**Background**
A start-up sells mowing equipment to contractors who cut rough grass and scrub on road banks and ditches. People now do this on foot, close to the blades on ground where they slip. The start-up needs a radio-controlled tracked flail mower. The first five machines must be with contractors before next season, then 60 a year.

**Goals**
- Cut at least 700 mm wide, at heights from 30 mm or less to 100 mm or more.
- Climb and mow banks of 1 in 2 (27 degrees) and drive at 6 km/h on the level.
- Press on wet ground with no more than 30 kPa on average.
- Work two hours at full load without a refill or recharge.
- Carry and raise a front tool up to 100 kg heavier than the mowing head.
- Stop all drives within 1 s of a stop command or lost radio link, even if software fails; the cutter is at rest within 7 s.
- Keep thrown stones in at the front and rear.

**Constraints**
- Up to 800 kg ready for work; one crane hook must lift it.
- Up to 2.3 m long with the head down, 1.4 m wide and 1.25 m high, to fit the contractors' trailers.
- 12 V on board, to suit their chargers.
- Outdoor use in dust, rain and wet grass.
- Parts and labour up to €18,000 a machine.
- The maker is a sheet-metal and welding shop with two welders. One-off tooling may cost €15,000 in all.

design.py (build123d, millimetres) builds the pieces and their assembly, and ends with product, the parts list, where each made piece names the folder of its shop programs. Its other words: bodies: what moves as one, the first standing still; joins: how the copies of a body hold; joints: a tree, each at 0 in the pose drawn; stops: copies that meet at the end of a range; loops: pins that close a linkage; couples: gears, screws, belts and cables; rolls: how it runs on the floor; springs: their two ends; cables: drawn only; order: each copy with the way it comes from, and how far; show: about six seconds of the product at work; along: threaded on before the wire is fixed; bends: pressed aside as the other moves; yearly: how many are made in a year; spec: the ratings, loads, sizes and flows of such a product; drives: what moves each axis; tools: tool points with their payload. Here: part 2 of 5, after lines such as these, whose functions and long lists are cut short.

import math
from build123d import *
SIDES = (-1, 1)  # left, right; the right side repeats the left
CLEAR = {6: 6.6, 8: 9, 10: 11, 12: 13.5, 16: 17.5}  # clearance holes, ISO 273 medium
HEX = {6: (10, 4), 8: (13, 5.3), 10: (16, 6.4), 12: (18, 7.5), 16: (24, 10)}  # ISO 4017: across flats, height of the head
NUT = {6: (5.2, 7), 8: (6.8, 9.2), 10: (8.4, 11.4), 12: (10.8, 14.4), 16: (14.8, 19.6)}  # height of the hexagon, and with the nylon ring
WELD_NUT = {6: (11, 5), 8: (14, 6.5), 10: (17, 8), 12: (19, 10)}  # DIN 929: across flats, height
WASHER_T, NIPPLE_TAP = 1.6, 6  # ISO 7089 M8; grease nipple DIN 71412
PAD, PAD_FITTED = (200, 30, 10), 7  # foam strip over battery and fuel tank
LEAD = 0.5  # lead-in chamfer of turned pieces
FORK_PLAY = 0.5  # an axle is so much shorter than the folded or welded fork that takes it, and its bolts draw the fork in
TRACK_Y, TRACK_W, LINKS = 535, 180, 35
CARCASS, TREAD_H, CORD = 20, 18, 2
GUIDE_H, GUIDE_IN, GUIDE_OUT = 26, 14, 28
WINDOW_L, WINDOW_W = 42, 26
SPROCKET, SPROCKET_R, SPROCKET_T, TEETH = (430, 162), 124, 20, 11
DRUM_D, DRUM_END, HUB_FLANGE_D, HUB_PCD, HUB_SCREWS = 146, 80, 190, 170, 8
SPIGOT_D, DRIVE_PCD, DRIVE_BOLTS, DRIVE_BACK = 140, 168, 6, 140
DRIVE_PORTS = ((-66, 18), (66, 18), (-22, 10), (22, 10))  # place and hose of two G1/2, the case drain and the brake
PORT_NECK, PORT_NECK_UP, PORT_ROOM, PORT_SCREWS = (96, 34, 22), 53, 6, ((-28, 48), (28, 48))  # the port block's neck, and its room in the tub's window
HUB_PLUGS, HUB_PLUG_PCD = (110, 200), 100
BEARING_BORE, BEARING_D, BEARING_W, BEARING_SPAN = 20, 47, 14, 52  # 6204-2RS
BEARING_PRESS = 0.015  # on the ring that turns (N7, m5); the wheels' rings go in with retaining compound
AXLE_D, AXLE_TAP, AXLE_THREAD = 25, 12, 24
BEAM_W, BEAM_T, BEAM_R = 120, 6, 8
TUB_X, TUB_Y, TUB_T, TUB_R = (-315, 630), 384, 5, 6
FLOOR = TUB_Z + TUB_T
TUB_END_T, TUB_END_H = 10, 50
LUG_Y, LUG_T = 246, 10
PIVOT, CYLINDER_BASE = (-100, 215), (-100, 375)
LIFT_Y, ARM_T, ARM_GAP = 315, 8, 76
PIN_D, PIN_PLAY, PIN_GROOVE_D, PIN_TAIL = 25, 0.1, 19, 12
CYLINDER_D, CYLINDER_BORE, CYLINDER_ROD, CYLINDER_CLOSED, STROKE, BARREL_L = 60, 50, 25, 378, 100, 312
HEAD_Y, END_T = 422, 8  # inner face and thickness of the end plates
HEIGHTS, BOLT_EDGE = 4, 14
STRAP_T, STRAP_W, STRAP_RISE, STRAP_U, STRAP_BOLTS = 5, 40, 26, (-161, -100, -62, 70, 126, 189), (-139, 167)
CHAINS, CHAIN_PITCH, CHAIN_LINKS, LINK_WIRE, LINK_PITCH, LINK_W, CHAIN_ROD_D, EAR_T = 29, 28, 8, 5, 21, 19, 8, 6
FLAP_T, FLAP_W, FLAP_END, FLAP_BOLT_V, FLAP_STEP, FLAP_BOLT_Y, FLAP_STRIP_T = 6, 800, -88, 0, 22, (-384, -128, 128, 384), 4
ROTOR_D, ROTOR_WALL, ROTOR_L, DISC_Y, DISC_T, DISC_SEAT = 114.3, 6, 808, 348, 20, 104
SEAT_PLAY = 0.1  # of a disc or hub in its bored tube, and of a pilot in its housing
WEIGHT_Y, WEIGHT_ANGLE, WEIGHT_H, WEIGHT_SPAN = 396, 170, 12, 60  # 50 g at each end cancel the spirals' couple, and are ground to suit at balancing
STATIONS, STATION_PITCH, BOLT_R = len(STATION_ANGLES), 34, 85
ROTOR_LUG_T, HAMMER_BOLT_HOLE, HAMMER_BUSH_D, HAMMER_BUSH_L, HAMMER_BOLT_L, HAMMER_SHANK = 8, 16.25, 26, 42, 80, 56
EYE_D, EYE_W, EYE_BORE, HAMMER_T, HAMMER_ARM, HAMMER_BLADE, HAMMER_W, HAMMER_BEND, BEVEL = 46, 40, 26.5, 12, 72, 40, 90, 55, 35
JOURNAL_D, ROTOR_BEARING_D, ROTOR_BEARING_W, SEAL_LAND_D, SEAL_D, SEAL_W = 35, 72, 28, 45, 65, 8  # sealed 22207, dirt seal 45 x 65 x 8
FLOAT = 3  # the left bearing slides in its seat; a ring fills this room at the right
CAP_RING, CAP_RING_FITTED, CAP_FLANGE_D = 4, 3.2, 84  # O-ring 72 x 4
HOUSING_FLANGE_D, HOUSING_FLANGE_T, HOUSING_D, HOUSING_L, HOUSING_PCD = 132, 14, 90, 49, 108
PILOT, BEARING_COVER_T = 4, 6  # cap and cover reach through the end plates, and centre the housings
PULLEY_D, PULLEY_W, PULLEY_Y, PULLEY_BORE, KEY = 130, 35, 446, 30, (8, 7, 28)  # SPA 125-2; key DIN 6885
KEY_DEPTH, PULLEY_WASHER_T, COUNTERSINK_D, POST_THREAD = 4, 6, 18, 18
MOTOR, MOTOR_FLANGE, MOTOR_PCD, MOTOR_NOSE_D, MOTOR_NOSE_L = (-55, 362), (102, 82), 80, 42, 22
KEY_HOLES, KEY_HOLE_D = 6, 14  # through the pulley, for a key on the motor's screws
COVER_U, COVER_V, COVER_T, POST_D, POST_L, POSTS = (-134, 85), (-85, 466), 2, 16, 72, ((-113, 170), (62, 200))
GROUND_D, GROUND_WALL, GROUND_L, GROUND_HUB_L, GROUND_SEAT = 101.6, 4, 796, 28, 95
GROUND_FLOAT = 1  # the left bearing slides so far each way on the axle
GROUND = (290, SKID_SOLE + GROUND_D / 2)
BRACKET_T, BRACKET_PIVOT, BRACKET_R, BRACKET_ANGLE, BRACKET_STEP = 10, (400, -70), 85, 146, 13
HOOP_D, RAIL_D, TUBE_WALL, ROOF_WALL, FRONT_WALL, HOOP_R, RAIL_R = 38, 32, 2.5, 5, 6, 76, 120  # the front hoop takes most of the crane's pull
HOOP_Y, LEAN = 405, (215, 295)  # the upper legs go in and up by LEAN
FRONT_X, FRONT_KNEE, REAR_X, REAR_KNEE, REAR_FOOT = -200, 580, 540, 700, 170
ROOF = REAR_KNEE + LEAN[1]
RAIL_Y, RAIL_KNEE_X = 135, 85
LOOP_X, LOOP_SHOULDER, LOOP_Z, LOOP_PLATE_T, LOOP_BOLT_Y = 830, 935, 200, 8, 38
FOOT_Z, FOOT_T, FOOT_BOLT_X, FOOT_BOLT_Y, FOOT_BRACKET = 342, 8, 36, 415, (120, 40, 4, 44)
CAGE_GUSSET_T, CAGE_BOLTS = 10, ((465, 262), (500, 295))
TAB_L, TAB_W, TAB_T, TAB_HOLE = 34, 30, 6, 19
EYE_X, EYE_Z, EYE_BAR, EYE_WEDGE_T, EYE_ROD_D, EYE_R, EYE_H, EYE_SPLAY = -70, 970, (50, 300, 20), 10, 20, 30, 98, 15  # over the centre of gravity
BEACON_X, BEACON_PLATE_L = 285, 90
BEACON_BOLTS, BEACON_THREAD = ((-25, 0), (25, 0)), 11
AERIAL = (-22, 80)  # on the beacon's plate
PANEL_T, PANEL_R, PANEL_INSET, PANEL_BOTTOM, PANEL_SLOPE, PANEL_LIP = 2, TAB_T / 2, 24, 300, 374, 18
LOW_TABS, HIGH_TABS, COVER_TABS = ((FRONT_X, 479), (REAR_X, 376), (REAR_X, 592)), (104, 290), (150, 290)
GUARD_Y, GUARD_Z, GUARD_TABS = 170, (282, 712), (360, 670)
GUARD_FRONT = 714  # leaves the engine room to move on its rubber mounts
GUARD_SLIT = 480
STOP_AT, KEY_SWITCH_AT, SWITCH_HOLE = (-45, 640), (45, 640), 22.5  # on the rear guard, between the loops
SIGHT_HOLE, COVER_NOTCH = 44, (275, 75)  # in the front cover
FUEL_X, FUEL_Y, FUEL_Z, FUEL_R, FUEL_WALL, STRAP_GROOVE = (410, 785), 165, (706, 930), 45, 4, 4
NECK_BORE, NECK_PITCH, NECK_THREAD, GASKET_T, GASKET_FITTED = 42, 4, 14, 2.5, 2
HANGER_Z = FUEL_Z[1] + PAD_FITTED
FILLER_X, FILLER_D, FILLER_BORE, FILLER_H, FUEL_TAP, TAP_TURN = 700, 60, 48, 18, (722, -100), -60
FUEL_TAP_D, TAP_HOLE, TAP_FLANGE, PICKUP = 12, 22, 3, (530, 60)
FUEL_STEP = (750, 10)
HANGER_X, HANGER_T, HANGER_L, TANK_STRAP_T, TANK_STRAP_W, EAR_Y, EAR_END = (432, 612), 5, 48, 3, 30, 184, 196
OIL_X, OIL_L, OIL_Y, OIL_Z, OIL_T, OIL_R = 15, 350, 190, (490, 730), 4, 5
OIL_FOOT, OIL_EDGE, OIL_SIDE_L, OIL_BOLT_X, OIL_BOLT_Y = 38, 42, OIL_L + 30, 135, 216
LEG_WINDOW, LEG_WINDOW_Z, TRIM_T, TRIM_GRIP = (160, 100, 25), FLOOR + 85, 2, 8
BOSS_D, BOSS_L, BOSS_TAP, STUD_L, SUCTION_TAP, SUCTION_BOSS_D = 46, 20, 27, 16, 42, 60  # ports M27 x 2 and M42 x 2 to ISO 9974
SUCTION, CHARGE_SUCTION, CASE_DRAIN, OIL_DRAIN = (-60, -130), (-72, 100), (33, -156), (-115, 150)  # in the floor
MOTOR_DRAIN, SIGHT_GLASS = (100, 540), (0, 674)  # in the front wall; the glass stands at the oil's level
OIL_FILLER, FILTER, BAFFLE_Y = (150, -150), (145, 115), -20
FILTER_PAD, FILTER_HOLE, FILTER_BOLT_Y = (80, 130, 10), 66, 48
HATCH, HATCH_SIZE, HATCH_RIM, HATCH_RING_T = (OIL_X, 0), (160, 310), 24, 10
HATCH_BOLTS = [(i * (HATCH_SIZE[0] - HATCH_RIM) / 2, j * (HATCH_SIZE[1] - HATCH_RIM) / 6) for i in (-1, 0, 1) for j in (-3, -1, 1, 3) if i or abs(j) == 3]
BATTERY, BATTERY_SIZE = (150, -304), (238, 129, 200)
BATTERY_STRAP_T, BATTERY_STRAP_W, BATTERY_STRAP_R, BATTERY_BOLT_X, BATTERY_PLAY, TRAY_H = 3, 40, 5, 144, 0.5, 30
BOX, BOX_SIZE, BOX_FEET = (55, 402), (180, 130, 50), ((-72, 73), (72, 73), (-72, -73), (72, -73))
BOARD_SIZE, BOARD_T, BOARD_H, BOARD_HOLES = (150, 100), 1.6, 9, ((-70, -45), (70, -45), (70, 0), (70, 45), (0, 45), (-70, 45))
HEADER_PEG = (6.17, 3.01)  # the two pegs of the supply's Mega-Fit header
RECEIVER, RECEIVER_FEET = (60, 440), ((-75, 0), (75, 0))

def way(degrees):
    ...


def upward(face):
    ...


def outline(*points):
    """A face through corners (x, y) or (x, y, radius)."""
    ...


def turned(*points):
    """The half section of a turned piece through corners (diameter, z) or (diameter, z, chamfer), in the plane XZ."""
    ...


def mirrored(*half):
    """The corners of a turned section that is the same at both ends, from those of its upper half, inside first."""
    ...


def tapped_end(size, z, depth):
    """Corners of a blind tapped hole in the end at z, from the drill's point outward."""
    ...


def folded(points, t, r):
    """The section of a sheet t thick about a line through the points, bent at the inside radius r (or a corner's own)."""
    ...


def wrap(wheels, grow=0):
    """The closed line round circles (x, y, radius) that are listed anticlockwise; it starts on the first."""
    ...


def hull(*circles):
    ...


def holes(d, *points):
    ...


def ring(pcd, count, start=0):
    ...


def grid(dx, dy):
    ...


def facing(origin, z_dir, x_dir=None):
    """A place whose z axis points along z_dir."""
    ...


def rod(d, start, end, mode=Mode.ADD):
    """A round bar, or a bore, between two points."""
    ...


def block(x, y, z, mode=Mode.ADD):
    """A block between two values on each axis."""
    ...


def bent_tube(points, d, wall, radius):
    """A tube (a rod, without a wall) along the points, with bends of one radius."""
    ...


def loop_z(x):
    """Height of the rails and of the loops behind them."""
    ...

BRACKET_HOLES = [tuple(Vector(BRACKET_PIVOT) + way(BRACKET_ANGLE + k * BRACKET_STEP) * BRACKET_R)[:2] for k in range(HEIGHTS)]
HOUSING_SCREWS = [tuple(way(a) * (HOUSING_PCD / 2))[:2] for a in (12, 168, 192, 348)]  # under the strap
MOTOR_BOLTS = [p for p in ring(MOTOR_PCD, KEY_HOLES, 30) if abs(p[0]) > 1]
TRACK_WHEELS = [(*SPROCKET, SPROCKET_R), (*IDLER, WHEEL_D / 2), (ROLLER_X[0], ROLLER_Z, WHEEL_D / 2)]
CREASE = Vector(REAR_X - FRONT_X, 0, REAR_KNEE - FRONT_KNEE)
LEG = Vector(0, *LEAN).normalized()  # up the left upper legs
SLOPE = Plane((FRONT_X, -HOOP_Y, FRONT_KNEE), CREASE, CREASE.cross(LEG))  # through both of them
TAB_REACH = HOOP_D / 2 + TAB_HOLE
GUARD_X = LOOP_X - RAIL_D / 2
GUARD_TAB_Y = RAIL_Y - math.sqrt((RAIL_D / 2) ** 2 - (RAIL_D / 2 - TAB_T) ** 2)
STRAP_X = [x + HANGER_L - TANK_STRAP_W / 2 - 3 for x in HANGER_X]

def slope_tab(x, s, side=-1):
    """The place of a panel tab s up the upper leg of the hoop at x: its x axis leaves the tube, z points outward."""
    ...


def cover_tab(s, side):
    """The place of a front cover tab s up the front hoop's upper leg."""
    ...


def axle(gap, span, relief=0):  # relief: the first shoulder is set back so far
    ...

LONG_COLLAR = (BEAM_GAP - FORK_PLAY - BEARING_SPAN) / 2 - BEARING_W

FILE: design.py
def make_bearing_cap():  # lies in the end plate; the strap presses it on its O-ring
    d, seat, top = ROTOR_BEARING_D - SEAT_PLAY, END_T + CAP_RING_FITTED, END_T + STRAP_RISE
    with BuildPart() as cap:
        revolve(turned((0, 0), (ROTOR_BEARING_D - 10, 0), (ROTOR_BEARING_D - 10, -PILOT), (d, -PILOT, 1), (d, seat), (CAP_FLANGE_D, seat, LEAD), (CAP_FLANGE_D, seat + 3, LEAD),
                       (ROTOR_BEARING_D, seat + 3), (ROTOR_BEARING_D, END_T + 12), (STRAP_W, top), (0, top)), Axis.Z)
    return cap.part


def make_bearing_cover():  # holds the right bearing's outer ring
    d, bore, top = ROTOR_BEARING_D - SEAT_PLAY, SEAL_LAND_D + 1, END_T + BEARING_COVER_T
    with BuildPart() as cover:
        revolve(turned((bore, 0), (ROTOR_BEARING_D - 10, 0), (ROTOR_BEARING_D - 10, -PILOT), (d, -PILOT, 1), (d, END_T), (HOUSING_FLANGE_D, END_T, LEAD), (HOUSING_FLANGE_D, top, LEAD), (bore, top, LEAD)), Axis.Z)
        with Locations(*[(x, y, top) for x, y in HOUSING_SCREWS]):  # ISO 10642 M8
            CounterSinkHole(CLEAR[8] / 2, COUNTERSINK_D / 2, BEARING_COVER_T, 90)
    return cover.part


def make_bearing_housing():  # it slides 3 inward on its bearing while the rotor is lifted in between the end plates
    floor = PILOT + ROTOR_BEARING_W + FLOAT
    with BuildPart() as housing:
        revolve(turned((ROTOR_BEARING_D, 0, 1), (HOUSING_FLANGE_D, 0, 2), (HOUSING_FLANGE_D, HOUSING_FLANGE_T, LEAD), (HOUSING_D, HOUSING_FLANGE_T), (HOUSING_D, HOUSING_L, 1),
                       (SEAL_D, HOUSING_L, 1), (SEAL_D, HOUSING_L - SEAL_W), (SEAL_D - 3, HOUSING_L - SEAL_W), (SEAL_D - 3, floor), (ROTOR_BEARING_D, floor)), Axis.Z)
        for x, y in HOUSING_SCREWS:
            rod(8, (x, y, 0), (x, y, HOUSING_FLANGE_T), Mode.SUBTRACT)
    return housing.part


def make_locating_ring():
    with BuildPart() as part:
        with BuildSketch():
            Circle(ROTOR_BEARING_D / 2 - 0.2)
            holes(SEAL_D - 3, (0, 0))
        extrude(amount=FLOAT)
    return part.part


def seated_tube(d, wall, length, seat, shoulder):
    """A tube whose ends are bored down to a shoulder."""
    with BuildPart() as tube:
        revolve(turned(*mirrored((d - 2 * wall, shoulder), (seat, shoulder), (seat, length / 2, LEAD), (d, length / 2))), Axis.Z)
    return tube.part


def make_rotor_tube():
    return seated_tube(ROTOR_D, ROTOR_WALL, ROTOR_L, DISC_SEAT, DISC_Y)


def make_balance_weight():
    with BuildPart() as weight:
        with BuildSketch(Plane.XZ):
            Circle(ROTOR_D / 2 + WEIGHT_H)
            Circle(ROTOR_D / 2, mode=Mode.SUBTRACT)
            add(outline((0, 0), *(tuple(way(s * WEIGHT_SPAN / 2) * ROTOR_D)[:2] for s in SIDES)), mode=Mode.INTERSECT)
        extrude(amount=ROTOR_LUG_T / 2, both=True)
    return weight.part


SHOULDER = HEAD_Y - PILOT - ROTOR_BEARING_W - DISC_Y  # along a stub, from the inner face of its disc
IDLE_SHOULDER, JOURNAL_L, JOURNAL_FIT = SHOULDER - FLOAT / 2, ROTOR_BEARING_W - 1, JOURNAL_D + BEARING_PRESS
DRIVE_END = PULLEY_Y + PULLEY_W - 1 - DISC_Y
KEY_Z = PULLEY_Y + PULLEY_W / 2 - 1 - DISC_Y


def stub_root(shoulder, stock):
    disc = DISC_SEAT - SEAT_PLAY
    return [(0, 0), (disc, 0, LEAD), (disc, DISC_T, 1), (SEAL_LAND_D, DISC_T, 2), (SEAL_LAND_D, shoulder, 1), (JOURNAL_FIT + 2 * stock, shoulder), (JOURNAL_FIT + 2 * stock, shoulder + JOURNAL_L, LEAD + stock)]


def idle_stub(stock=0):  # its tapped end takes the grinder's centre, and a puller
    with BuildPart() as stub:
        revolve(turned(*stub_root(IDLE_SHOULDER, stock), *reversed(tapped_end(12, IDLE_SHOULDER + JOURNAL_L, AXLE_THREAD))), Axis.Z)
    return stub.part


def make_idle_stub():
    return idle_stub()


def drive_stub(stock=0):
    with BuildPart() as stub:
        revolve(turned(*stub_root(SHOULDER, stock), (PULLEY_BORE - 0.02, SHOULDER + JOURNAL_L), (PULLEY_BORE - 0.02, DRIVE_END, LEAD), *reversed(tapped_end(12, DRIVE_END, AXLE_THREAD))), Axis.Z)
        with BuildSketch(Plane.YZ.offset(PULLEY_BORE / 2 - KEY_DEPTH)):
            with Locations((0, KEY_Z)):
                SlotOverall(KEY[2], KEY[0], rotation=90)
        extrude(amount=KEY[1], mode=Mode.SUBTRACT)
    return stub.part


def make_drive_stub():
    return drive_stub()


def make_rotor_lug():
    with BuildPart() as lug:
        with BuildSketch(Plane.XZ):
            add(hull((BOLT_R, 0, 20), (ROTOR_D / 2 - 20, 0, 26)))
            Circle(ROTOR_D / 2, mode=Mode.SUBTRACT)
            holes(HAMMER_BOLT_HOLE, (BOLT_R, 0))
        extrude(amount=ROTOR_LUG_T / 2, both=True)
    return lug.part


HAMMER_KNEE, GATE_FLAT = Vector(HAMMER_BLADE, HAMMER_T / 2), EYE_D / 2 - 2
HAMMER_EYE = HAMMER_KNEE + way(-HAMMER_BEND) * HAMMER_ARM


def hammer(stock=0, bore=EYE_BORE):
    """The cutting edge lies along y at the origin."""
    arm = Plane((HAMMER_EYE.X, 0, HAMMER_EYE.Y), (-way(-HAMMER_BEND).X, 0, -way(-HAMMER_BEND).Y), (-way(-HAMMER_BEND).Y, 0, way(-HAMMER_BEND).X))
    with BuildPart() as part:
        with BuildSketch(Plane.XZ):
            add(folded([(0, HAMMER_T / 2), tuple(HAMMER_KNEE)[:2], tuple(HAMMER_EYE)[:2]], HAMMER_T, 20))
            with Locations(HAMMER_EYE):
                Circle(EYE_D / 2)
            fillet([v for v in vertices() if abs((Vector(v.X, v.Y) - HAMMER_EYE).length - EYE_D / 2) < 0.01 and v.Y > HAMMER_EYE.Y + 1], 8)
            add(outline((0, stock), (HAMMER_T / math.tan(math.radians(BEVEL)), HAMMER_T), (0, HAMMER_T)), mode=Mode.SUBTRACT)
            holes(bore, tuple(HAMMER_EYE))
            with Locations((HAMMER_EYE.X + GATE_FLAT, HAMMER_EYE.Y)):  # the gate is cut off here
                Rectangle(EYE_D, EYE_D, align=(Align.MIN, Align.CENTER), mode=Mode.SUBTRACT)
        extrude(amount=HAMMER_W / 2, both=True)
        with BuildSketch(arm):
            neck, flare, far = EYE_W / 2, HAMMER_W / 2 + 1, 2 * HAMMER_ARM
            add(outline((-EYE_D, -neck), (32, -neck, 20), (HAMMER_ARM, -flare), (far, -flare), (far, flare), (HAMMER_ARM, flare), (32, neck, 20), (-EYE_D, neck)))
        extrude(amount=HAMMER_W, both=True, mode=Mode.INTERSECT)
    return part.part


def make_hammer():
    return hammer()


def hammer_bush(stock=0):  # the bolt clamps it between the lugs' bare faces with 70 kN, or 250 MPa
    with BuildPart() as part:
        revolve(turned(*mirrored((HAMMER_BOLT_HOLE, HAMMER_BUSH_L / 2), (HAMMER_BUSH_D + 2 * stock, HAMMER_BUSH_L / 2, LEAD + stock))), Axis.Z)
    return part.part


def make_hammer_bush():
    return hammer_bush()


def make_pulley_spacer():
    length = PULLEY_Y - HEAD_Y + PILOT
    with BuildPart() as spacer:
        revolve(turned((PULLEY_BORE + 0.1, 0), (SEAL_LAND_D, 0, LEAD), (SEAL_LAND_D, length, LEAD), (PULLEY_BORE + 0.1, length)), Axis.Z)
    return spacer.part


def make_pulley_washer():
    with BuildPart() as washer:
        with BuildSketch():
            Circle(SEAL_LAND_D / 2)
            holes(CLEAR[12], (0, 0))
        extrude(amount=PULLEY_WASHER_T)
    return washer.part


def make_cover_post():
    with BuildPart() as post:
        revolve(turned((0, 0), (POST_D, 0, LEAD), (POST_D, POST_L, LEAD), *reversed(tapped_end(8, POST_L, POST_THREAD))), Axis.Z)
    return post.part


def make_belt_cover():
    (u0, u1), (v0, v1), t, depth = COVER_U, COVER_V, COVER_T, POST_L - 1
    corner = t + PANEL_R + 1
    with BuildPart() as cover:
        with BuildSketch(Plane.XY.offset(v0 + corner)):
            add(folded([(u0 + t / 2, -depth), (u0 + t / 2, t / 2), (u1 - t / 2, t / 2), (u1 - t / 2, -depth)], t, PANEL_R))
        extrude(amount=v1 - v0 - 2 * corner)
        with BuildSketch(Plane.YZ.offset(u0 + corner)):
            add(folded([(-depth, v0 + t / 2), (t / 2, v0 + t / 2), (t / 2, v1 - t / 2), (-depth, v1 - t / 2)], t, PANEL_R))
        extrude(amount=u1 - u0 - 2 * corner)
        for u, v in POSTS:
            rod(CLEAR[8], (u, 0, v), (u, t, v), Mode.SUBTRACT)
    return cover.part


GROUND_END = HEAD_Y - FORK_PLAY / 2  # outer face of the brackets
GROUND_SPAN = 2 * (GROUND_END - BRACKET_T - LONG_COLLAR - BEARING_W)
GROUND_BEARINGS, HUB_FACE = (GROUND_FLOAT - GROUND_SPAN / 2, GROUND_SPAN / 2), BEARING_W + 4
GROUND_SHOULDER = (GROUND_SPAN - GROUND_FLOAT) / 2 + HUB_FACE - GROUND_HUB_L


def make_roller_tube():
    return seated_tube(GROUND_D, GROUND_WALL, GROUND_L, GROUND_SEAT, GROUND_SHOULDER)


def make_roller_hub():  # z = 0 is the bearing's shoulder
    d, back = GROUND_SEAT - SEAT_PLAY, HUB_FACE - GROUND_HUB_L
    with BuildPart() as hub:
        revolve(turned((BEARING_D - 7, back), (d, back, LEAD), (d, HUB_FACE, LEAD), (BEARING_D - BEARING_PRESS, HUB_FACE, LEAD), (BEARING_D - BEARING_PRESS, 0), (BEARING_D - 7, 0)), Axis.Z)
    return hub.part


def make_roller_axle():
    return axle(2 * (GROUND_END - BRACKET_T) + FORK_PLAY, GROUND_SPAN, 2 * GROUND_FLOAT)


def make_roller_bracket():
    with BuildPart() as bracket:
        with BuildSketch(Plane.XZ):
            add(hull((*BRACKET_PIVOT, 20), (*BRACKET_HOLES[0], 16), (*GROUND, 26)))
            holes(10, BRACKET_PIVOT, BRACKET_HOLES[0])
            holes(CLEAR[AXLE_TAP], GROUND)
        extrude(amount=BRACKET_T / 2, both=True)
    return bracket.part


def flap_sheet(v0, t):
    v1 = FLAP_BOLT_V + BOLT_EDGE
    with BuildPart() as sheet:
        with BuildSketch(Plane.YZ):
            with Locations((0, (v0 + v1) / 2)):
                RectangleRounded(FLAP_W, v1 - v0, 3)
            holes(CLEAR[8], *[(y, FLAP_BOLT_V) for y in FLAP_BOLT_Y])
        extrude(amount=t)
    return sheet.part


def make_rear_flap():
    return flap_sheet(FLAP_END, FLAP_T)


def make_flap_strip():
    return flap_sheet(FLAP_BOLT_V - BOLT_EDGE, FLAP_STRIP_T)


# ---------------------------------------------------------------- cage and panels

def hoop_path(foot, knee):
    half = [(HOOP_Y, foot), (HOOP_Y, knee), (HOOP_Y - LEAN[0], knee + LEAN[1])]
    return [(0, -y, z) for y, z in half] + [(0, y, z) for y, z in reversed(half)]


FRONT_HOOP, REAR_HOOP = hoop_path(FOOT_Z + FOOT_T, FRONT_KNEE), hoop_path(REAR_FOOT, REAR_KNEE)
ROOF_RAIL = [(FRONT_X, 0, FRONT_KNEE + LEAN[1]), (RAIL_KNEE_X, 0, ROOF), (REAR_X, 0, ROOF)]
REAR_LOOP = [(REAR_X, 0, ROOF), (LOOP_X, 0, LOOP_SHOULDER), (LOOP_X, 0, LOOP_Z), (TUB_X[1] + LOOP_PLATE_T, 0, LOOP_Z)]
EYE_APEX, EYE_FOOT = EYE_H - EYE_R + EYE_R / math.sin(math.radians(EYE_SPLAY)), 3  # where the legs' lines meet, and where the legs end
LIFTING_EYE = [(0, s * (EYE_APEX - EYE_FOOT) * math.tan(math.radians(EYE_SPLAY)), EYE_FOOT if s else EYE_APEX) for s in (-1, 0, 1)]


def make_front_hoop():
    return bent_tube(FRONT_HOOP, HOOP_D, FRONT_WALL, HOOP_R)


def make_rear_hoop():
    return bent_tube(REAR_HOOP, HOOP_D, TUBE_WALL, HOOP_R)


def coped(path, wall, ends):
    """A rail whose ends are notched to sit on the hoops."""
    with BuildPart() as rail:
        add(bent_tube(path, RAIL_D, wall, RAIL_R))
        for x, _, z in ends:
            rod(HOOP_D, (x, -RAIL_D, z), (x, RAIL_D, z), Mode.SUBTRACT)
    return rail.part


def make_roof_rail():
    return coped(ROOF_RAIL, ROOF_WALL, (ROOF_RAIL[0], ROOF_RAIL[-1]))


def make_rear_loop():
    return coped(REAR_LOOP, TUBE_WALL, REAR_LOOP[:1])


def make_lifting_eye():
    return bent_tube(LIFTING_EYE, EYE_ROD_D, 0, EYE_R)


def make_eye_bar():
    splay, t = math.radians(EYE_SPLAY), EYE_BAR[2]
    with BuildPart() as bar:
        with BuildSketch():
            RectangleRounded(EYE_BAR[0], EYE_BAR[1], 5)
            with Locations(*[(0, s * (EYE_APEX - t / 2) * math.tan(splay)) for s in SIDES]):  # the eye's legs are welded in from both faces
                SlotOverall(EYE_ROD_D / math.cos(splay) + t * math.tan(splay) + 0.4, EYE_ROD_D + 0.4, rotation=90, mode=Mode.SUBTRACT)
        extrude(amount=t)
    return bar.part


def make_eye_wedge():  # stands on the sloping rail and holds the eye's bar level
    low, rise = ROOF_RAIL[0][2], (ROOF - ROOF_RAIL[0][2]) / (RAIL_KNEE_X - FRONT_X)
    front, rear = [(x, low + (x - FRONT_X) * rise + RAIL_D / 2 * math.hypot(1, rise)) for x in (EYE_X - EYE_BAR[0] / 2, EYE_X + EYE_BAR[0] / 2)]
    with BuildPart() as wedge:
        with BuildSketch(Plane.XZ):
            add(outline(front, rear, (rear[0], EYE_Z), (front[0], EYE_Z)))
        extrude(amount=EYE_WEDGE_T / 2, both=True)
    return wedge.part


def make_beacon_plate():
    with BuildPart() as plate:
        with BuildSketch():
            Rectangle(BEACON_PLATE_L, 2 * RAIL_Y - RAIL_D)
            holes(CLEAR[12], (0, 0), AERIAL)
            holes(CLEAR[6], *BEACON_BOLTS)
        extrude(amount=TAB_T / 2, both=True)
    return plate.part


def make_foot_plate():
    with BuildPart() as plate:
        with BuildSketch():
            with Locations((0, 2)):
                RectangleRounded(100, 42, 5)
            holes(CLEAR[10], *[(s * FOOT_BOLT_X, FOOT_BOLT_Y - HOOP_Y) for s in SIDES])
            holes(11, (0, 0))  # drain
        extrude(amount=FOOT_T)
    return plate.part


def make_cage_gusset():
    edge = REAR_X - math.sqrt((HOOP_D / 2) ** 2 - (HOOP_Y - TUB_Y - CAGE_GUSSET_T) ** 2)
    with BuildPart() as gusset:
        with BuildSketch(Plane.XZ):
            add(outline((edge, 243), (edge, 345), (440, 272, 8), (440, 243, 8)))
            holes(10, *CAGE_BOLTS)
        extrude(amount=CAGE_GUSSET_T / 2, both=True)
    return gusset.part


def make_loop_plate():
    with BuildPart() as plate:
        with BuildSketch(Plane.YZ):
            RectangleRounded(2 * LOOP_BOLT_Y + 32, TUB_END_H, 8)
            holes(CLEAR[10], (-LOOP_BOLT_Y, 0), (LOOP_BOLT_Y, 0))
            holes(11, (0, 0))  # drain
        extrude(amount=LOOP_PLATE_T)
    return plate.part


def tab(hole):
    with BuildPart() as part:
        with BuildSketch():
            add(outline((0, -TAB_W / 2), (TAB_L, -TAB_W / 2, 8), (TAB_L, TAB_W / 2, 8), (0, TAB_W / 2)))
            holes(hole, (TAB_HOLE, 0))
        extrude(amount=TAB_T / 2, both=True)
    return part.part


def make_tapped_tab():
    return tab(6)


def make_plain_tab():
    return tab(CLEAR[6])


def side_panel(side):
    """Built for the left side: an upright field, the crease, a field that leans in, and a lip at its top."""
    upright = Plane(SLOPE.origin, CREASE, (0, -1, 0))
    tilt, lean, slant = math.radians(CREASE.get_angle(Vector(1, 0, 0))), upright.z_dir.get_angle(SLOPE.z_dir), LEG.dot(SLOPE.x_dir) / LEG.dot(SLOPE.y_dir)
    front, rear = PANEL_INSET, CREASE.length - PANEL_INSET
    (x0, z0), (x1, z1) = [(FRONT_X + s * math.cos(tilt), FRONT_KNEE + s * math.sin(tilt)) for s in (front, rear)]
    shift = slant * PANEL_SLOPE
    lip = Plane(SLOPE.from_local_coords((0, PANEL_SLOPE, TAB_T / 2 - PANEL_R)), CREASE, SLOPE.z_dir.rotate(Axis((0, 0, 0), CREASE), lean - 90))
    with BuildPart() as panel:
        with BuildSketch(Plane.XZ.offset(HOOP_Y + TAB_T / 2)):
            add(outline((x0, z0), (x0, FOOT_Z + 22, 3), (-115, FOOT_Z + 22, 5), (-115, PANEL_BOTTOM, 5), (x1 - 38, PANEL_BOTTOM, 5), (x1, PANEL_BOTTOM + 33, 5), (x1, z1)))
            holes(CLEAR[6] + 1, *[(x + (TAB_REACH if x == FRONT_X else -TAB_REACH), z) for x, z in LOW_TABS])
        extrude(amount=PANEL_T)
        with BuildSketch(Plane(SLOPE.origin, CREASE, -upright.y_dir)):
            with Locations((front, PANEL_R)):
                Rectangle(rear - front, PANEL_T, align=Align.MIN)
        revolve(axis=Axis(SLOPE.origin, -CREASE), revolution_arc=lean)
        with BuildSketch(SLOPE.offset(TAB_T / 2)):
            add(outline((front, 0), (rear, 0), (rear + shift, PANEL_SLOPE), (front + shift, PANEL_SLOPE)))
            holes(CLEAR[6] + 1, *[tuple(SLOPE.to_local_coords((slope_tab(x, s) * Pos(TAB_HOLE, 0)).position)) for x in (FRONT_X, REAR_X) for s in HIGH_TABS])
        extrude(amount=PANEL_T)
        with BuildSketch(Plane(lip.origin, CREASE, -SLOPE.y_dir)):
            with Locations((front + shift, PANEL_R)):
                Rectangle(rear - front, PANEL_T, align=Align.MIN)
        revolve(axis=Axis(lip.origin, -CREASE), revolution_arc=90 - lean)
        with BuildSketch(lip.offset(PANEL_R)):
            add(outline((front + shift, 0), (rear + shift, 0), (rear + shift, PANEL_LIP, 5), (front + shift, PANEL_LIP, 5)))
        extrude(amount=PANEL_T)
        if side > 0:
            mirror(about=Plane.XZ, mode=Mode.REPLACE)
    return panel.part


def make_left_panel():
    return side_panel(-1)


def make_right_panel():
    return side_panel(1)


def make_front_cover():
    low, high = FRONT_KNEE, FRONT_KNEE + LEAN[1] - PANEL_INSET
    notch_y, notch_z = COVER_NOTCH[0], low + COVER_NOTCH[1]  # room for the cylinders
    y0, y1 = [HOOP_Y - (z - FRONT_KNEE) * LEAN[0] / LEAN[1] - PANEL_INSET / LEG.Z for z in (notch_z, high)]
    half = [(notch_y, low, 8), (notch_y, notch_z, 8), (y0, notch_z, 5), (y1, high, 40)]
    spots = [(cover_tab(s, side) * Pos(TAB_HOLE, 0)).position for side in SIDES for s in COVER_TABS]
    with BuildPart() as cover:
        with BuildSketch(Plane.YZ):
            add(outline(*half, *((-y, z, r) for y, z, r in reversed(half))))
            holes(CLEAR[6] + 1, *[(p.Y, p.Z) for p in spots])
            holes(SIGHT_HOLE, SIGHT_GLASS)
            with Locations((0, low + 70)):
                with GridLocations(270, 22, 2, 4):
                    SlotOverall(180, 8, mode=Mode.SUBTRACT)
        extrude(amount=-PANEL_T)
    return cover.part

def make_rear_guard():
    (low, top), x, y, t = GUARD_Z, GUARD_X - PANEL_T / 2, GUARD_Y - PANEL_T / 2, PANEL_T
    sill, bend = LOOP_Z + RAIL_R + 2, GUARD_X - 8
    with BuildPart() as guard:
        with BuildSketch(Plane.XY.offset(low)):
            add(folded([(GUARD_FRONT, -y), (x, -y), (x, y), (GUARD_FRONT, y)], t, PANEL_R))
        extrude(amount=top - low)
        with BuildSketch(Plane.XZ):
            add(outline((GUARD_FRONT, low, 5), (bend - 8, low, 5), (bend, sill), (GUARD_X, sill), (GUARD_X, top), (bend - 14, top), (747, 579, 10), (GUARD_FRONT, 564, 5)))
        extrude(amount=GUARD_Y, both=True, mode=Mode.INTERSECT)
        with BuildSketch(Plane.XY.offset(GUARD_SLIT)):  # both folds are slit from here up
            with Locations((GUARD_X, -GUARD_Y), (GUARD_X, GUARD_Y)):
                Rectangle(2 * (GUARD_X - bend), 2 * (PANEL_R + t))
        extrude(amount=top - GUARD_SLIT, mode=Mode.SUBTRACT)
        with BuildSketch(Plane.YZ.offset(GUARD_X)):
            with Locations(*[(s * (GUARD_TAB_Y - TAB_HOLE), z) for s in SIDES for z in GUARD_TABS]):
                Circle(CLEAR[6] / 2)
            with Locations(STOP_AT, KEY_SWITCH_AT):
                Circle(SWITCH_HOLE / 2)
            with Locations((0, (sill + STOP_AT[1]) / 2 - 10)):  # cooling air for the engine
                with GridLocations(0, 20, 1, 14):
                    SlotOverall(160, 9)
        extrude(amount=-t, mode=Mode.SUBTRACT)
    return guard.part


# ---------------------------------------------------------------- tanks

def hanger(x):
    seat = loop_z(x + HANGER_T) - HANGER_Z
    saddle = RAIL_D / 2 * math.hypot(1, loop_z(x) - loop_z(x + 1))
    with BuildPart() as part:
        with BuildSketch(Plane.XZ):
            add(folded([(HANGER_T / 2, seat - 5), (HANGER_T / 2, HANGER_T / 2), (HANGER_L, HANGER_T / 2)], HANGER_T, 6))
        extrude(amount=EAR_END, both=True)
        with BuildSketch(Plane.YZ):
            with Locations((-RAIL_Y, seat), (RAIL_Y, seat)):
                Circle(saddle)
            for s in SIDES:
                add(outline((s * (RAIL_Y + 19), seat), (s * (EAR_END + 1), 16), (s * (EAR_END + 1), seat)))
        extrude(amount=HANGER_T, mode=Mode.SUBTRACT)
        for s in SIDES:
            rod(CLEAR[8], (STRAP_X[0] - HANGER_X[0], s * EAR_Y, 0), (STRAP_X[0] - HANGER_X[0], s * EAR_Y, HANGER_T), Mode.SUBTRACT)
    return part.part


def make_front_hanger():
    return hanger(HANGER_X[0])


def make_rear_hanger():
    return hanger(HANGER_X[1])


def make_tank_strap():
    t = TANK_STRAP_T
    y, low, top, r = FUEL_Y - STRAP_GROOVE + t / 2, FUEL_Z[0] + STRAP_GROOVE - t / 2, HANGER_Z - t / 2, FUEL_R - STRAP_GROOVE
    with BuildPart() as strap:
        with BuildSketch(Plane.YZ):
            add(folded([(-EAR_END, top), (-y, top), (-y, low, r), (y, low, r), (y, top), (EAR_END, top)], t, 3))
        extrude(amount=TANK_STRAP_W / 2, both=True)
        for s in SIDES:
            rod(CLEAR[8], (0, s * EAR_Y, top - t), (0, s * EAR_Y, top + t), Mode.SUBTRACT)
    return strap.part


def fuel_section(x, grow):
    low, top = FUEL_Z[0] - grow, FUEL_Z[1] + FUEL_R
    return Plane.YZ.offset(x) * outline((-FUEL_Y - grow, low, FUEL_R + grow), (FUEL_Y + grow, low, FUEL_R + grow), (FUEL_Y + grow, top), (-FUEL_Y - grow, top))


def fuel_body(wall=0):
    """The tank's outside, or its inside at that wall."""
    floor, flank = TANK_STRAP_W / 2 + wall * math.tan(math.pi / 8), 2 * STRAP_GROOVE
    groove = [(-floor - flank, STRAP_GROOVE), (-floor, -STRAP_GROOVE), (floor, -STRAP_GROOVE), (floor + flank, STRAP_GROOVE)]
    step = FUEL_STEP[0] - wall * math.tan(math.pi / 8)
    stations = [(FUEL_X[0] - 1, STRAP_GROOVE), *((x + dx, grow) for x in STRAP_X for dx, grow in groove),
                (step, STRAP_GROOVE), (step + STRAP_GROOVE + FUEL_STEP[1], -FUEL_STEP[1]), (FUEL_X[1] + 1, -FUEL_STEP[1])]
    with BuildPart() as body:
        block((FUEL_X[0] + wall, FUEL_X[1] - wall), (wall - FUEL_Y, FUEL_Y - wall), (FUEL_Z[0] + wall, FUEL_Z[1] - wall))
        fillet(edges(), FUEL_R - wall)
        loft([fuel_section(x, grow - wall) for x, grow in stations], ruled=True, mode=Mode.INTERSECT)  # grooves for the straps, and the step at the rear
    return body.part


def make_fuel_tank():
    with BuildPart() as tank:
        add(fuel_body())
        add(fuel_body(FUEL_WALL), mode=Mode.SUBTRACT)
        rod(FILLER_BORE, (FILLER_X, 0, FUEL_Z[1]), (FILLER_X, 0, FUEL_Z[1] - 2 * FUEL_WALL), Mode.SUBTRACT)
        rod(TAP_HOLE, (*FUEL_TAP, FUEL_Z[0]), (*FUEL_TAP, FUEL_Z[0] + 2 * FUEL_WALL), Mode.SUBTRACT)
    return tank.part


def make_oil_tank_shell():
    x, (low, top) = (OIL_L - OIL_T) / 2, OIL_Z
    with BuildPart() as shell:
        with BuildSketch(Plane.XZ):
            add(folded([(-x, top), (-x, low + OIL_T / 2), (x, low + OIL_T / 2), (x, top)], OIL_T, OIL_R))
        extrude(amount=OIL_Y, both=True)
        for d, (u, y) in ((SUCTION_BOSS_D, SUCTION), (BOSS_D, CHARGE_SUCTION), (BOSS_D, CASE_DRAIN), (BOSS_D, OIL_DRAIN)):
            rod(d - 10 + 0.4, (u - OIL_X, y, low), (u - OIL_X, y, low + OIL_T), Mode.SUBTRACT)
        for y, z in (MOTOR_DRAIN, SIGHT_GLASS):
            rod(BOSS_D - 10 + 0.4, (-OIL_L / 2, y, z), (OIL_T - OIL_L / 2, y, z), Mode.SUBTRACT)
    return shell.part


def make_oil_tank_side():  # it closes the tank and stands as its leg; its folded edges put the full tank's sway at 35 Hz, above the tracks' 27 Hz at full speed
    x, top, corner = (OIL_SIDE_L - OIL_T) / 2, OIL_Z[1] + OIL_T + 6, OIL_T + OIL_R + 2
    with BuildPart() as side:
        with BuildSketch(Plane.YZ):
            add(folded([(OIL_T / 2, top), (OIL_T / 2, FLOOR + OIL_T / 2), (OIL_FOOT, FLOOR + OIL_T / 2)], OIL_T, OIL_R))
        extrude(amount=OIL_SIDE_L / 2 - corner, both=True)
        with BuildSketch(Plane.XY.offset(FLOOR + corner)):
            add(folded([(-x, OIL_EDGE), (-x, OIL_T / 2), (x, OIL_T / 2), (x, OIL_EDGE)], OIL_T, OIL_R))
        extrude(amount=top - FLOOR - corner)
        with BuildSketch(Plane.XZ):
            with Locations((0, LEG_WINDOW_Z)):
                RectangleRounded(*LEG_WINDOW)
            with Locations(*[(s * (OIL_X - PIVOT[0]), PIVOT[1]) for s in SIDES]):  # the lift's pin draws out through one of them
                Circle((PIN_D + 9) / 2)
            with Locations(*[(BOX[0] - OIL_X + u, BOX[1] + v) for u, v in BOX_FEET], *[(OIL_X - RECEIVER[0] + u, RECEIVER[1] + v) for u, v in RECEIVER_FEET]):
                Circle(CLEAR[6] / 2)
        extrude(amount=-OIL_T, mode=Mode.SUBTRACT)
        for s in SIDES:
            rod(CLEAR[8], (s * OIL_BOLT_X, OIL_BOLT_Y - OIL_Y, FLOOR), (s * OIL_BOLT_X, OIL_BOLT_Y - OIL_Y, FLOOR + OIL_T), Mode.SUBTRACT)
    return side.part


def make_oil_tank_baffle():
    x, h, notch = OIL_L / 2 - OIL_T, 160, 55
    with BuildPart() as baffle:
        with BuildSketch(Plane.XZ):
            add(outline((-x + notch, 0), (x - notch, 0), (x, notch), (x, h), (-x, h), (-x, notch)))
        extrude(amount=OIL_T / 2, both=True)
    return baffle.part


def hatch_opening():
    RectangleRounded(*(size - 2 * HATCH_RIM for size in HATCH_SIZE), 10, mode=Mode.SUBTRACT)


def make_oil_tank_lid():
    with BuildPart() as lid:
        with BuildSketch():
            Rectangle(OIL_L, 2 * OIL_Y)
            holes(BOSS_D - 10 + 0.4, (OIL_FILLER[0] - OIL_X, OIL_FILLER[1]))
            holes(FILTER_HOLE, (FILTER[0] - OIL_X, FILTER[1]))
            with Locations((HATCH[0] - OIL_X, HATCH[1])):
                hatch_opening()
        extrude(amount=OIL_T)
    return lid.part


def hatch_sheet(t, hole, boss=False):  # the tank is cleaned out through the hatch
    with BuildPart() as sheet:
        with BuildSketch():
            RectangleRounded(*HATCH_SIZE, 12)
            holes(hole, *HATCH_BOLTS)
            if boss:
                holes(BOSS_D - 10 + 0.4, (0, 0))
            else:
                hatch_opening()
        extrude(amount=t)
    return sheet.part


def make_hatch_ring():  # the lid closes its threads from below
    return hatch_sheet(HATCH_RING_T, 6)


def make_hatch_gasket():
    return hatch_sheet(GASKET_T, CLEAR[6])


def make_hatch_cover():  # the breather stands in it, over the tank's middle, where its mouth stays out of the warm oil on banks up to 45 degrees
    return hatch_sheet(OIL_T, CLEAR[6], boss=True)


def make_filter_pad():  # the lid closes its threads from below
    with BuildPart() as pad:
        with BuildSketch():
            RectangleRounded(*FILTER_PAD[:2], 12)
            holes(FILTER_HOLE, (0, 0))
            holes(8, *[(0, s * FILTER_BOLT_Y) for s in SIDES])
        extrude(amount=FILTER_PAD[2])
    return pad.part


def weld_boss(d, size):
    with BuildPart() as boss:
        revolve(turned((size, -OIL_T), (d - 10, -OIL_T, LEAD), (d - 10, 0), (d, 0), (d, BOSS_L - OIL_T, 1), (size, BOSS_L - OIL_T)), Axis.Z)
    return boss.part


def make_tank_boss():
    return weld_boss(BOSS_D, BOSS_TAP)


def battery_strap_line():
    t = BATTERY_STRAP_T
    x, top = (BATTERY_SIZE[0] + t) / 2 + BATTERY_PLAY, BATTERY_SIZE[2] + PAD_FITTED + t / 2
    return [(-BATTERY_BOLT_X - 14, t / 2), (-x, t / 2), (-x, top), (x, top), (x, t / 2), (BATTERY_BOLT_X + 14, t / 2)]


def make_battery_strap():
    t = BATTERY_STRAP_T
    with BuildPart() as strap:
        with BuildSketch(Plane.XZ):
            add(folded(battery_strap_line(), t, BATTERY_STRAP_R))
        extrude(amount=BATTERY_STRAP_W / 2, both=True)
        for s in SIDES:
            rod(CLEAR[8], (s * BATTERY_BOLT_X, 0, 0), (s * BATTERY_BOLT_X, 0, t), Mode.SUBTRACT)
    return strap.part


def make_battery_tray():
    t = BATTERY_STRAP_T
    y = (BATTERY_SIZE[1] + t) / 2 + BATTERY_PLAY
    with BuildPart() as tray:
        with BuildSketch(Plane.YZ):
            add(folded([(-y, TRAY_H), (-y, t / 2), (y, t / 2), (y, TRAY_H)], t, 3))
        extrude(amount=BATTERY_BOLT_X + 14, both=True)
        for s in SIDES:
            rod(CLEAR[8], (s * BATTERY_BOLT_X, 0, 0), (s * BATTERY_BOLT_X, 0, t), Mode.SUBTRACT)
    return tray.part


def make_control_board():
    with BuildPart() as board:
        with BuildSketch():
            Rectangle(*BOARD_SIZE)
            holes(3.2, *BOARD_HOLES)
            holes(3, *[(BOTTOM_SOCKETS[-1] + s * HEADER_PEG[0], BOX_SIZE[1] / 2 - HEADER_INSET + HEADER_PEG[1]) for s in SIDES])
        extrude(amount=BOARD_T)
    return board.part


# ---------------------------------------------------------------- standard parts

def hexagon(size, height):
    flats = HEX[size][0]
    with BuildPart() as part:
        with BuildSketch():
            RegularPolygon(flats / 2, 6, major_radius=False)
        extrude(amount=height)
        revolve(turned((0, 0), (flats - 0.2, 0), (flats * 1.16, flats * 0.06), (flats * 1.16, height - flats * 0.06), (flats - 0.2, height), (0, height)), Axis.Z, mode=Mode.INTERSECT)
    return part.part


def bolt(size, length):  # ISO 4017
    with BuildPart() as part:
        add(hexagon(size, HEX[size][1]))
        revolve(turned((0, -length), (size, -length, 0.6), (size, 0), (0, 0)), Axis.Z)
    return part.part


def nut(size, nylon=True):  # ISO 7040, ISO 4032
    (height, top), flats = NUT[size], HEX[size][0]
    with BuildPart() as part:
        add(hexagon(size, height))
        if nylon:
            revolve(turned((0, height), (flats * 0.94, height), (flats * 0.8, top), (0, top)), Axis.Z)
        rod(size, (0, 0, 0), (0, 0, top), Mode.SUBTRACT)
    return part.part


def socket_screw(size, length, head_d, key, countersunk=False):  # ISO 4762, ISO 10642
    head = [(size, (size - head_d) / 2), (head_d, 0), (0, 0)] if countersunk else [(size, 0), (head_d, 0), (head_d, size, size / 10), (0, size)]
    with BuildPart() as part:
        revolve(turned((0, -length), (size, -length, min(size / 8, 0.6)), *head), Axis.Z)
        with BuildSketch(Plane.XY.offset(head[-1][1])):
            RegularPolygon(key / 2, 6, major_radius=False)
        extrude(amount=-size * 0.45, mode=Mode.SUBTRACT)
    return part.part


def sleeve(bore, d, length):
    with BuildPart() as part:
        with BuildSketch():
            Circle(d / 2)
            if bore:
                Circle(bore / 2, mode=Mode.SUBTRACT)
        extrude(amount=length)
    return part.part


def threaded_rod(size, length):  # DIN 976
    with BuildPart() as part:
        revolve(turned((0, -length), (size, -length, 0.6), (size, 0), (0, 0)), Axis.Z)
    return part.part


def weld_nut(size):  # DIN 929
    with BuildPart() as part:
        with BuildSketch():
            RegularPolygon(WELD_NUT[size][0] / 2, 6, major_radius=False)
            holes(size, (0, 0))
        extrude(amount=WELD_NUT[size][1])
    return part.part


NIPPLE_THREAD = 5.5


def make_grease_nipple():  # DIN 71412 A
    with BuildPart() as nipple:
        with BuildSketch():
            RegularPolygon(7 / 2, 6, major_radius=False)
        extrude(amount=3)
        revolve(turned((0, -NIPPLE_THREAD), (NIPPLE_TAP, -NIPPLE_THREAD, LEAD), (NIPPLE_TAP, 3), (4.5, 5), (6.5, 7.5), (4, 10), (0, 10)), Axis.Z)
    return nipple.part


def make_cap_ring():
    with BuildPart() as part:
        Torus((ROTOR_BEARING_D + CAP_RING) / 2, CAP_RING / 2)
    return part.part


def make_foam_pad():  # z = 0 is its sticky face
    with BuildPart() as pad:
        Box(*PAD, align=(Align.CENTER, Align.CENTER, Align.MAX))
    return pad.part


def bearing_ring(bore, d, width):
    with BuildPart() as part:
        revolve(turned((bore, 0, 0.4), (d, 0, 0.4), (d, width, 0.4), (bore, width, 0.4)), Axis.Z)
    return part.part


def make_key():  # DIN 6885 A
    with BuildPart() as key:
        with BuildSketch(Plane.YZ):
            SlotOverall(KEY[2], KEY[0], rotation=90)
        extrude(amount=KEY[1])
    return key.part


def make_chain():  # hangs from the rod at the origin
    r, straight, top = (LINK_W - LINK_WIRE) / 2, LINK_PITCH - LINK_W + 2 * LINK_WIRE, CHAIN_ROD_D / 2
    wire = Plane.XZ * SlotCenterToCenter(straight, 2 * r, rotation=90).wire()
    link = Solid.sweep(Plane(wire @ 0, z_dir=wire % 0) * Circle(LINK_WIRE / 2).face(), wire)
    return Compound([Pos(0, 0, top - LINK_PITCH * (k + 0.5)) * Rot(0, 0, 90 * k) * link for k in range(CHAIN_LINKS)])


# ---------------------------------------------------------------- bought units

PLUG_L = 24


def ferrule_length(d):
    return 2 * d + 18


def ferrule(start, direction, d):
    """The crimped end of a hose of that diameter, with its union nut."""
    length = ferrule_length(d)
    with BuildPart() as end:
        revolve(turned((0, 0), (d, 0), (d, d + 6), (d + 6, d + 6, 2), (d + 6, length, 2), (0, length)), Axis.Z)
        with BuildSketch(Plane.XY.offset(6)):
            RegularPolygon(d / 2 + 7, 6)
        extrude(amount=d - 4)
    return end.part.moved(facing(start, direction))


def elbows(ports):
    """An elbow and a hose end at each port (start, direction, hose diameter)."""
    for start, direction, d in ports:
        add(Solid.make_sphere(d / 2 + 6, Plane(start)))
        add(ferrule(start, direction, d))


def plug(start, direction):
    """A sealed plug in its socket, keyed by the rib of its latch."""
    with BuildPart() as pair:
        block((-10, 10), (-8, 8), (0, 14))
        block((-8, 8), (-6, 6), (14, PLUG_L))
        block((-3, 3), (6, 11), (6, 20))
    return pair.part.moved(facing(start, direction))


def round_plug(start, direction):
    """A sealed round plug in its socket, keyed by a rib."""
    with BuildPart() as pair:
        revolve(turned((0, 0), (17, 0), (17, 14, 1), (14, 14), (14, PLUG_L, 1), (0, PLUG_L)), Axis.Z)
        block((-1.5, 1.5), (0, 9.5), (4, 14))
    return pair.part.moved(facing(start, direction))


def screw_head(start, direction):
    """A flange screw's head on a bought unit."""
    with BuildPart() as head:
        rod(13, (0, 0, -1), (0, 0, 1.5))
        with BuildSketch():
            RegularPolygon(5, 6, major_radius=False)
        extrude(amount=5.5)
    return head.part.moved(facing(start, direction))


def make_track():
    cord = wrap(TRACK_WHEELS, CORD)
    total, phase = sum(e.length for e in cord), math.radians(-(cord[0] @ 0 - Vector(SPROCKET)).get_signed_angle(Vector(1, 0))) * (SPROCKET_R + CORD)

    def station(s):  # x runs along the track, y points inward from its running face
        s %= total
        for edge in cord:
            if s <= edge.length:
                point, along = edge @ (s / edge.length), edge % (s / edge.length)
                return Location(tuple(point)[:2], math.degrees(math.atan2(along.Y, along.X))) * Pos(0, CORD)
            s -= edge.length

    windows, cores = [[station(phase + (k + half) * total / LINKS) for k in range(LINKS)] for half in (0, 0.5)]
    with BuildPart() as track:
        with BuildSketch(Plane.XZ):
            add(upward(Face(Wire(wrap(TRACK_WHEELS, CARCASS)))))
            add(hull(*TRACK_WHEELS), mode=Mode.SUBTRACT)
        extrude(amount=TRACK_W / 2, both=True)
        for side in SIDES:
            with BuildSketch(Plane.XZ.offset(side * GUIDE_IN)):
                with Locations(*cores):
                    add(outline((-20, 4 - CARCASS), (-12, -CARCASS - TREAD_H), (12, -CARCASS - TREAD_H), (20, 4 - CARCASS)))
            extrude(amount=side * (TRACK_W / 2 - GUIDE_IN))
            with BuildSketch(Plane.XZ.offset(side * GUIDE_IN)):
                with Locations(*cores):
                    add(outline((-20, -3), (20, -3), (8, GUIDE_H), (-8, GUIDE_H)))
            extrude(amount=side * (GUIDE_OUT - GUIDE_IN))
        with BuildSketch(Plane.XZ):
            with Locations(*windows):
                Rectangle(WINDOW_L, 3 * CARCASS)
        extrude(amount=WINDOW_W / 2, both=True, mode=Mode.SUBTRACT)
    return track.part


DRIVE_SEAT, DRIVE_FLANGE = -BEAM_W / 2, 15  # along the drive from the middle of the track

PORT_FACE, PORT_HEAD_W, PORT_THREAD = (70, -DRIVE_BACK - 50), 176, 20  # the middle of the port block's slanted face
TRAVEL_PORTS = [((x, *PORT_FACE), (0, 1, -1), d) for x, d in DRIVE_PORTS]
PORT_BACK = PORT_FACE[1] - 12


def make_travel_motor():
    with BuildPart() as motor:
        revolve(turned((0, -DRIVE_BACK), (SPIGOT_D - 4, -DRIVE_BACK, 3), (SPIGOT_D - 4, DRIVE_SEAT - 14), (SPIGOT_D - 0.3, DRIVE_SEAT - 12), (SPIGOT_D - 0.3, DRIVE_SEAT), (HUB_FLANGE_D, DRIVE_SEAT),
                       (HUB_FLANGE_D, DRIVE_SEAT + DRIVE_FLANGE), (110, DRIVE_SEAT + DRIVE_FLANGE), (110, 40), (0, 40)), Axis.Z)
        for x, y in ring(DRIVE_PCD, DRIVE_BOLTS):
            rod(10, (x, y, DRIVE_SEAT), (x, y, DRIVE_SEAT + DRIVE_FLANGE), Mode.SUBTRACT)
        for x, y in PORT_SCREWS:
            rod(8, (x, y, -DRIVE_BACK), (x, y, PORT_THREAD - DRIVE_BACK), Mode.SUBTRACT)
    return motor.part


def make_port_block():  # brings the motor's ports into the tub, where a spanner has room
    (w, h, length), (y, z) = PORT_NECK, PORT_FACE
    with BuildPart() as ports:
        block((-w / 2, w / 2), (PORT_NECK_UP - h / 2, PORT_NECK_UP + h / 2), (-DRIVE_BACK - length, -DRIVE_BACK))
        with BuildSketch(Plane.YZ):
            add(outline((PORT_NECK_UP - h / 2, -DRIVE_BACK - length), (PORT_NECK_UP - h / 2, PORT_BACK), (y - 12, PORT_BACK), (y + 12, z + 12), (y + 12, -DRIVE_BACK - length)))
        extrude(amount=PORT_HEAD_W / 2, both=True)
        for port in TRAVEL_PORTS:
            add(ferrule(*port))
        for x, up in PORT_SCREWS:
            rod(CLEAR[8], (x, up, -DRIVE_BACK), (x, up, PORT_BACK), Mode.SUBTRACT)
    return ports.part


def make_travel_hub():
    back, seat = DRIVE_SEAT + DRIVE_FLANGE + 0.3, -SPROCKET_T / 2
    with BuildPart() as hub:
        revolve(turned((110.1, back), (152, back), (152, seat - 14), (HUB_FLANGE_D, seat - 14), (HUB_FLANGE_D, seat), (DRUM_D - 0.1, seat), (DRUM_D - 0.1, DRUM_END, 2), (DRUM_D - 12, DRUM_END),
                       (DRUM_D - 12, DRUM_END - 6), (DRUM_D - 22, DRUM_END - 6), (DRUM_D - 22, DRUM_END - 2, 1), (0, DRUM_END - 2), (0, 40.3), (110.1, 40.3)), Axis.Z)
        for x, y in ring(HUB_PCD, HUB_SCREWS):
            rod(8, (x, y, seat), (x, y, seat - 14), Mode.SUBTRACT)
        with BuildSketch(Plane.XY.offset(DRUM_END - 2)):  # the cover's centre cap and its two oil plugs
            Circle(15)
            Circle(12, mode=Mode.SUBTRACT)
            with Locations(*[way(angle) * (HUB_PLUG_PCD / 2) for angle in HUB_PLUGS]):
                Circle(8)
                RegularPolygon(3.5, 6, mode=Mode.SUBTRACT)
        extrude(amount=1.5)
    return hub.part


def cylinder_eye(length):
    rod(45, (0, -length / 2, 0), (0, length / 2, 0))


BARREL_PORTS, PISTON = [((46, 0, 75), (1, 0, 0), 12), ((72, 0, 245), (0, 0, -1), 12)], (150, 30)  # G1/4


def make_cylinder_barrel():
    with BuildPart() as barrel:
        cylinder_eye(2 * (LIFT_Y - LUG_Y) - LUG_T - 2)
        revolve(turned((0, 14), (CYLINDER_D, 14, 10), (CYLINDER_D, BARREL_L - 14), (CYLINDER_D + 5, BARREL_L - 14), (CYLINDER_D + 5, BARREL_L, 2), (0, BARREL_L)), Axis.Z)
        for (x, _, z), _, _ in BARREL_PORTS:
            rod(22, (0, 0, z), (CYLINDER_D / 2 + 12, 0, z))
            rod(15, (0, 0, z), (x, 0, z))
        z = BARREL_PORTS[1][0][2]
        block((42, 62), (-12, 12), (z - 12, z + 12))
        block((46, 88), (12, 15), (z - 5, z + 5))
        elbows(BARREL_PORTS[1:])
        add(ferrule(*BARREL_PORTS[0]))
        rod(CYLINDER_BORE, (0, 0, 40), (0, 0, sum(PISTON) + STROKE), Mode.SUBTRACT)
        rod(CYLINDER_ROD, (0, 0, 40), (0, 0, BARREL_L), Mode.SUBTRACT)
        rod(PIN_D, (0, -LIFT_Y, 0), (0, LIFT_Y, 0), Mode.SUBTRACT)
    return barrel.part


def make_cylinder_rod():
    with BuildPart() as piston:
        cylinder_eye(ARM_GAP - 2)
        rod(CYLINDER_ROD - 0.1, (0, 0, 0), (0, 0, 40 - CYLINDER_CLOSED))
        rod(CYLINDER_BORE - 0.1, (0, 0, PISTON[0] - CYLINDER_CLOSED), (0, 0, sum(PISTON) - CYLINDER_CLOSED))
        rod(PIN_D, (0, -LIFT_Y, 0), (0, LIFT_Y, 0), Mode.SUBTRACT)
    return piston.part


# return and pressure (G3/4) and the drain, in the head's u, y and v from the motor's flange
MOTOR_PORTS = [((-42, -75, 0), (-1, -0.35, -0.4), 22), ((42, -75, -8), (0.75, -0.65, -0.1), 22), ((-52, -161, -59), (-0.93, -0.1, -0.37), 12)]


def make_rotor_motor():
    with BuildPart() as motor:
        with BuildSketch(Plane.XZ):
            RectangleRounded(*MOTOR_FLANGE, 6)
            holes(8, *MOTOR_BOLTS)
        extrude(amount=16)
        rod(56, (0, -16, 0), (0, -34, 0))
        with BuildSketch(Plane.XZ.offset(34)):
            RectangleRounded(88, 104, 32)
        extrude(amount=90)
        with BuildSketch(Plane.XZ.offset(124)):  # tie bolts
            with Locations(*grid(48, 60)):
                RegularPolygon(9, 6)
        extrude(amount=7)
        rod(MOTOR_NOSE_D, (0, 0, 0), (0, MOTOR_NOSE_L, 0))
        elbows(MOTOR_PORTS[:2])
        start, forward = Vector(MOTOR_PORTS[2][0]), Vector(MOTOR_PORTS[2][1]).normalized()
        knee = start - forward * 110
        rod(15, (30, -120, -8), knee)
        add(Solid.make_sphere(11, Plane(knee)))
        rod(14, knee, start)
        rod(25, knee + forward * 25, knee + forward * 75)  # check valve
        add(ferrule(*MOTOR_PORTS[2]))
        rod(PULLEY_BORE + 0.1, (0, -90, 0), (0, MOTOR_NOSE_L, 0), Mode.SUBTRACT)
    return motor.part


MOTOR_END = DRIVE_END + DISC_Y - HEAD_Y


def make_motor_shaft():  # z = 0 at the motor's flange
    with BuildPart() as shaft:
        rod(PULLEY_BORE - 0.02, (0, 0, -89.8), (0, 0, MOTOR_END))
        rod(PULLEY_BORE + 10, (0, 0, MOTOR_NOSE_L + 0.3), (0, 0, PULLEY_Y - HEAD_Y))
        rod(12, (0, 0, MOTOR_END - AXLE_THREAD), (0, 0, MOTOR_END), Mode.SUBTRACT)
        with Locations((PULLEY_BORE / 2 - KEY_DEPTH, 0, KEY_Z + DISC_Y - HEAD_Y)):
            add(make_key())
    return shaft.part


BELT_RIBS, BELT_TOP, BELT_DEPTH, BELT_BAND = (10, 25), 12.7, 10, 3


def rib_corners(z, depth):
    slope = math.tan(math.radians(19))
    return [(0, z - BELT_TOP / 2), (-depth, z - BELT_TOP / 2 + depth * slope), (-depth, z + BELT_TOP / 2 - depth * slope), (0, z + BELT_TOP / 2)]


def make_pulley():
    grooves = [(PULLEY_D + 2 * r, z) for middle in BELT_RIBS for r, z in rib_corners(middle, BELT_DEPTH + 3)]
    with BuildPart() as pulley:
        revolve(turned((PULLEY_BORE, 0), (PULLEY_D, 0), *grooves, (PULLEY_D, PULLEY_W), (PULLEY_BORE, PULLEY_W)), Axis.Z)
        block((0, PULLEY_BORE / 2 + 3.3), (-KEY[0] / 2, KEY[0] / 2), (0, PULLEY_W), Mode.SUBTRACT)
        for x, y in ring(MOTOR_PCD, KEY_HOLES, 30):
            rod(KEY_HOLE_D, (x, y, 0), (x, y, PULLEY_W), Mode.SUBTRACT)
    return pulley.part


def make_belt():
    path = Plane.XZ * Wire(wrap([(0, 0, PULLEY_D / 2), (*MOTOR, PULLEY_D / 2)]))
    ribs = [corner for middle in BELT_RIBS for corner in rib_corners(middle, BELT_DEPTH)]
    start, out = path @ 0, (path @ 0).normalized()
    section = Face(Wire.make_polygon([start + out * r + Vector(0, z, 0) for r, z in [*ribs, (BELT_BAND, ribs[-1][1]), (BELT_BAND, ribs[0][1])]]))
    with BuildPart() as belt:
        sweep(section, path)
    return belt.part


def vee(side, x):
    """The place of a cylinder of the engine: z runs up its bore."""
    return Location((x, 0, 0), (-side * 45, 0, 0))


BANKS, CASE_L, SHROUD_END, SHROUD_Y, SHROUD_TOP, MUFFLER = ((-1, 125), (1, 95)), 200, 330, 190, 226, (-60, 215)
STARTER, ENGINE_PLUG, FUEL_INLET = (55, -152, -35), ((22, 115, 20), (0, 1, 0)), (SHROUD_END, -110, -100)
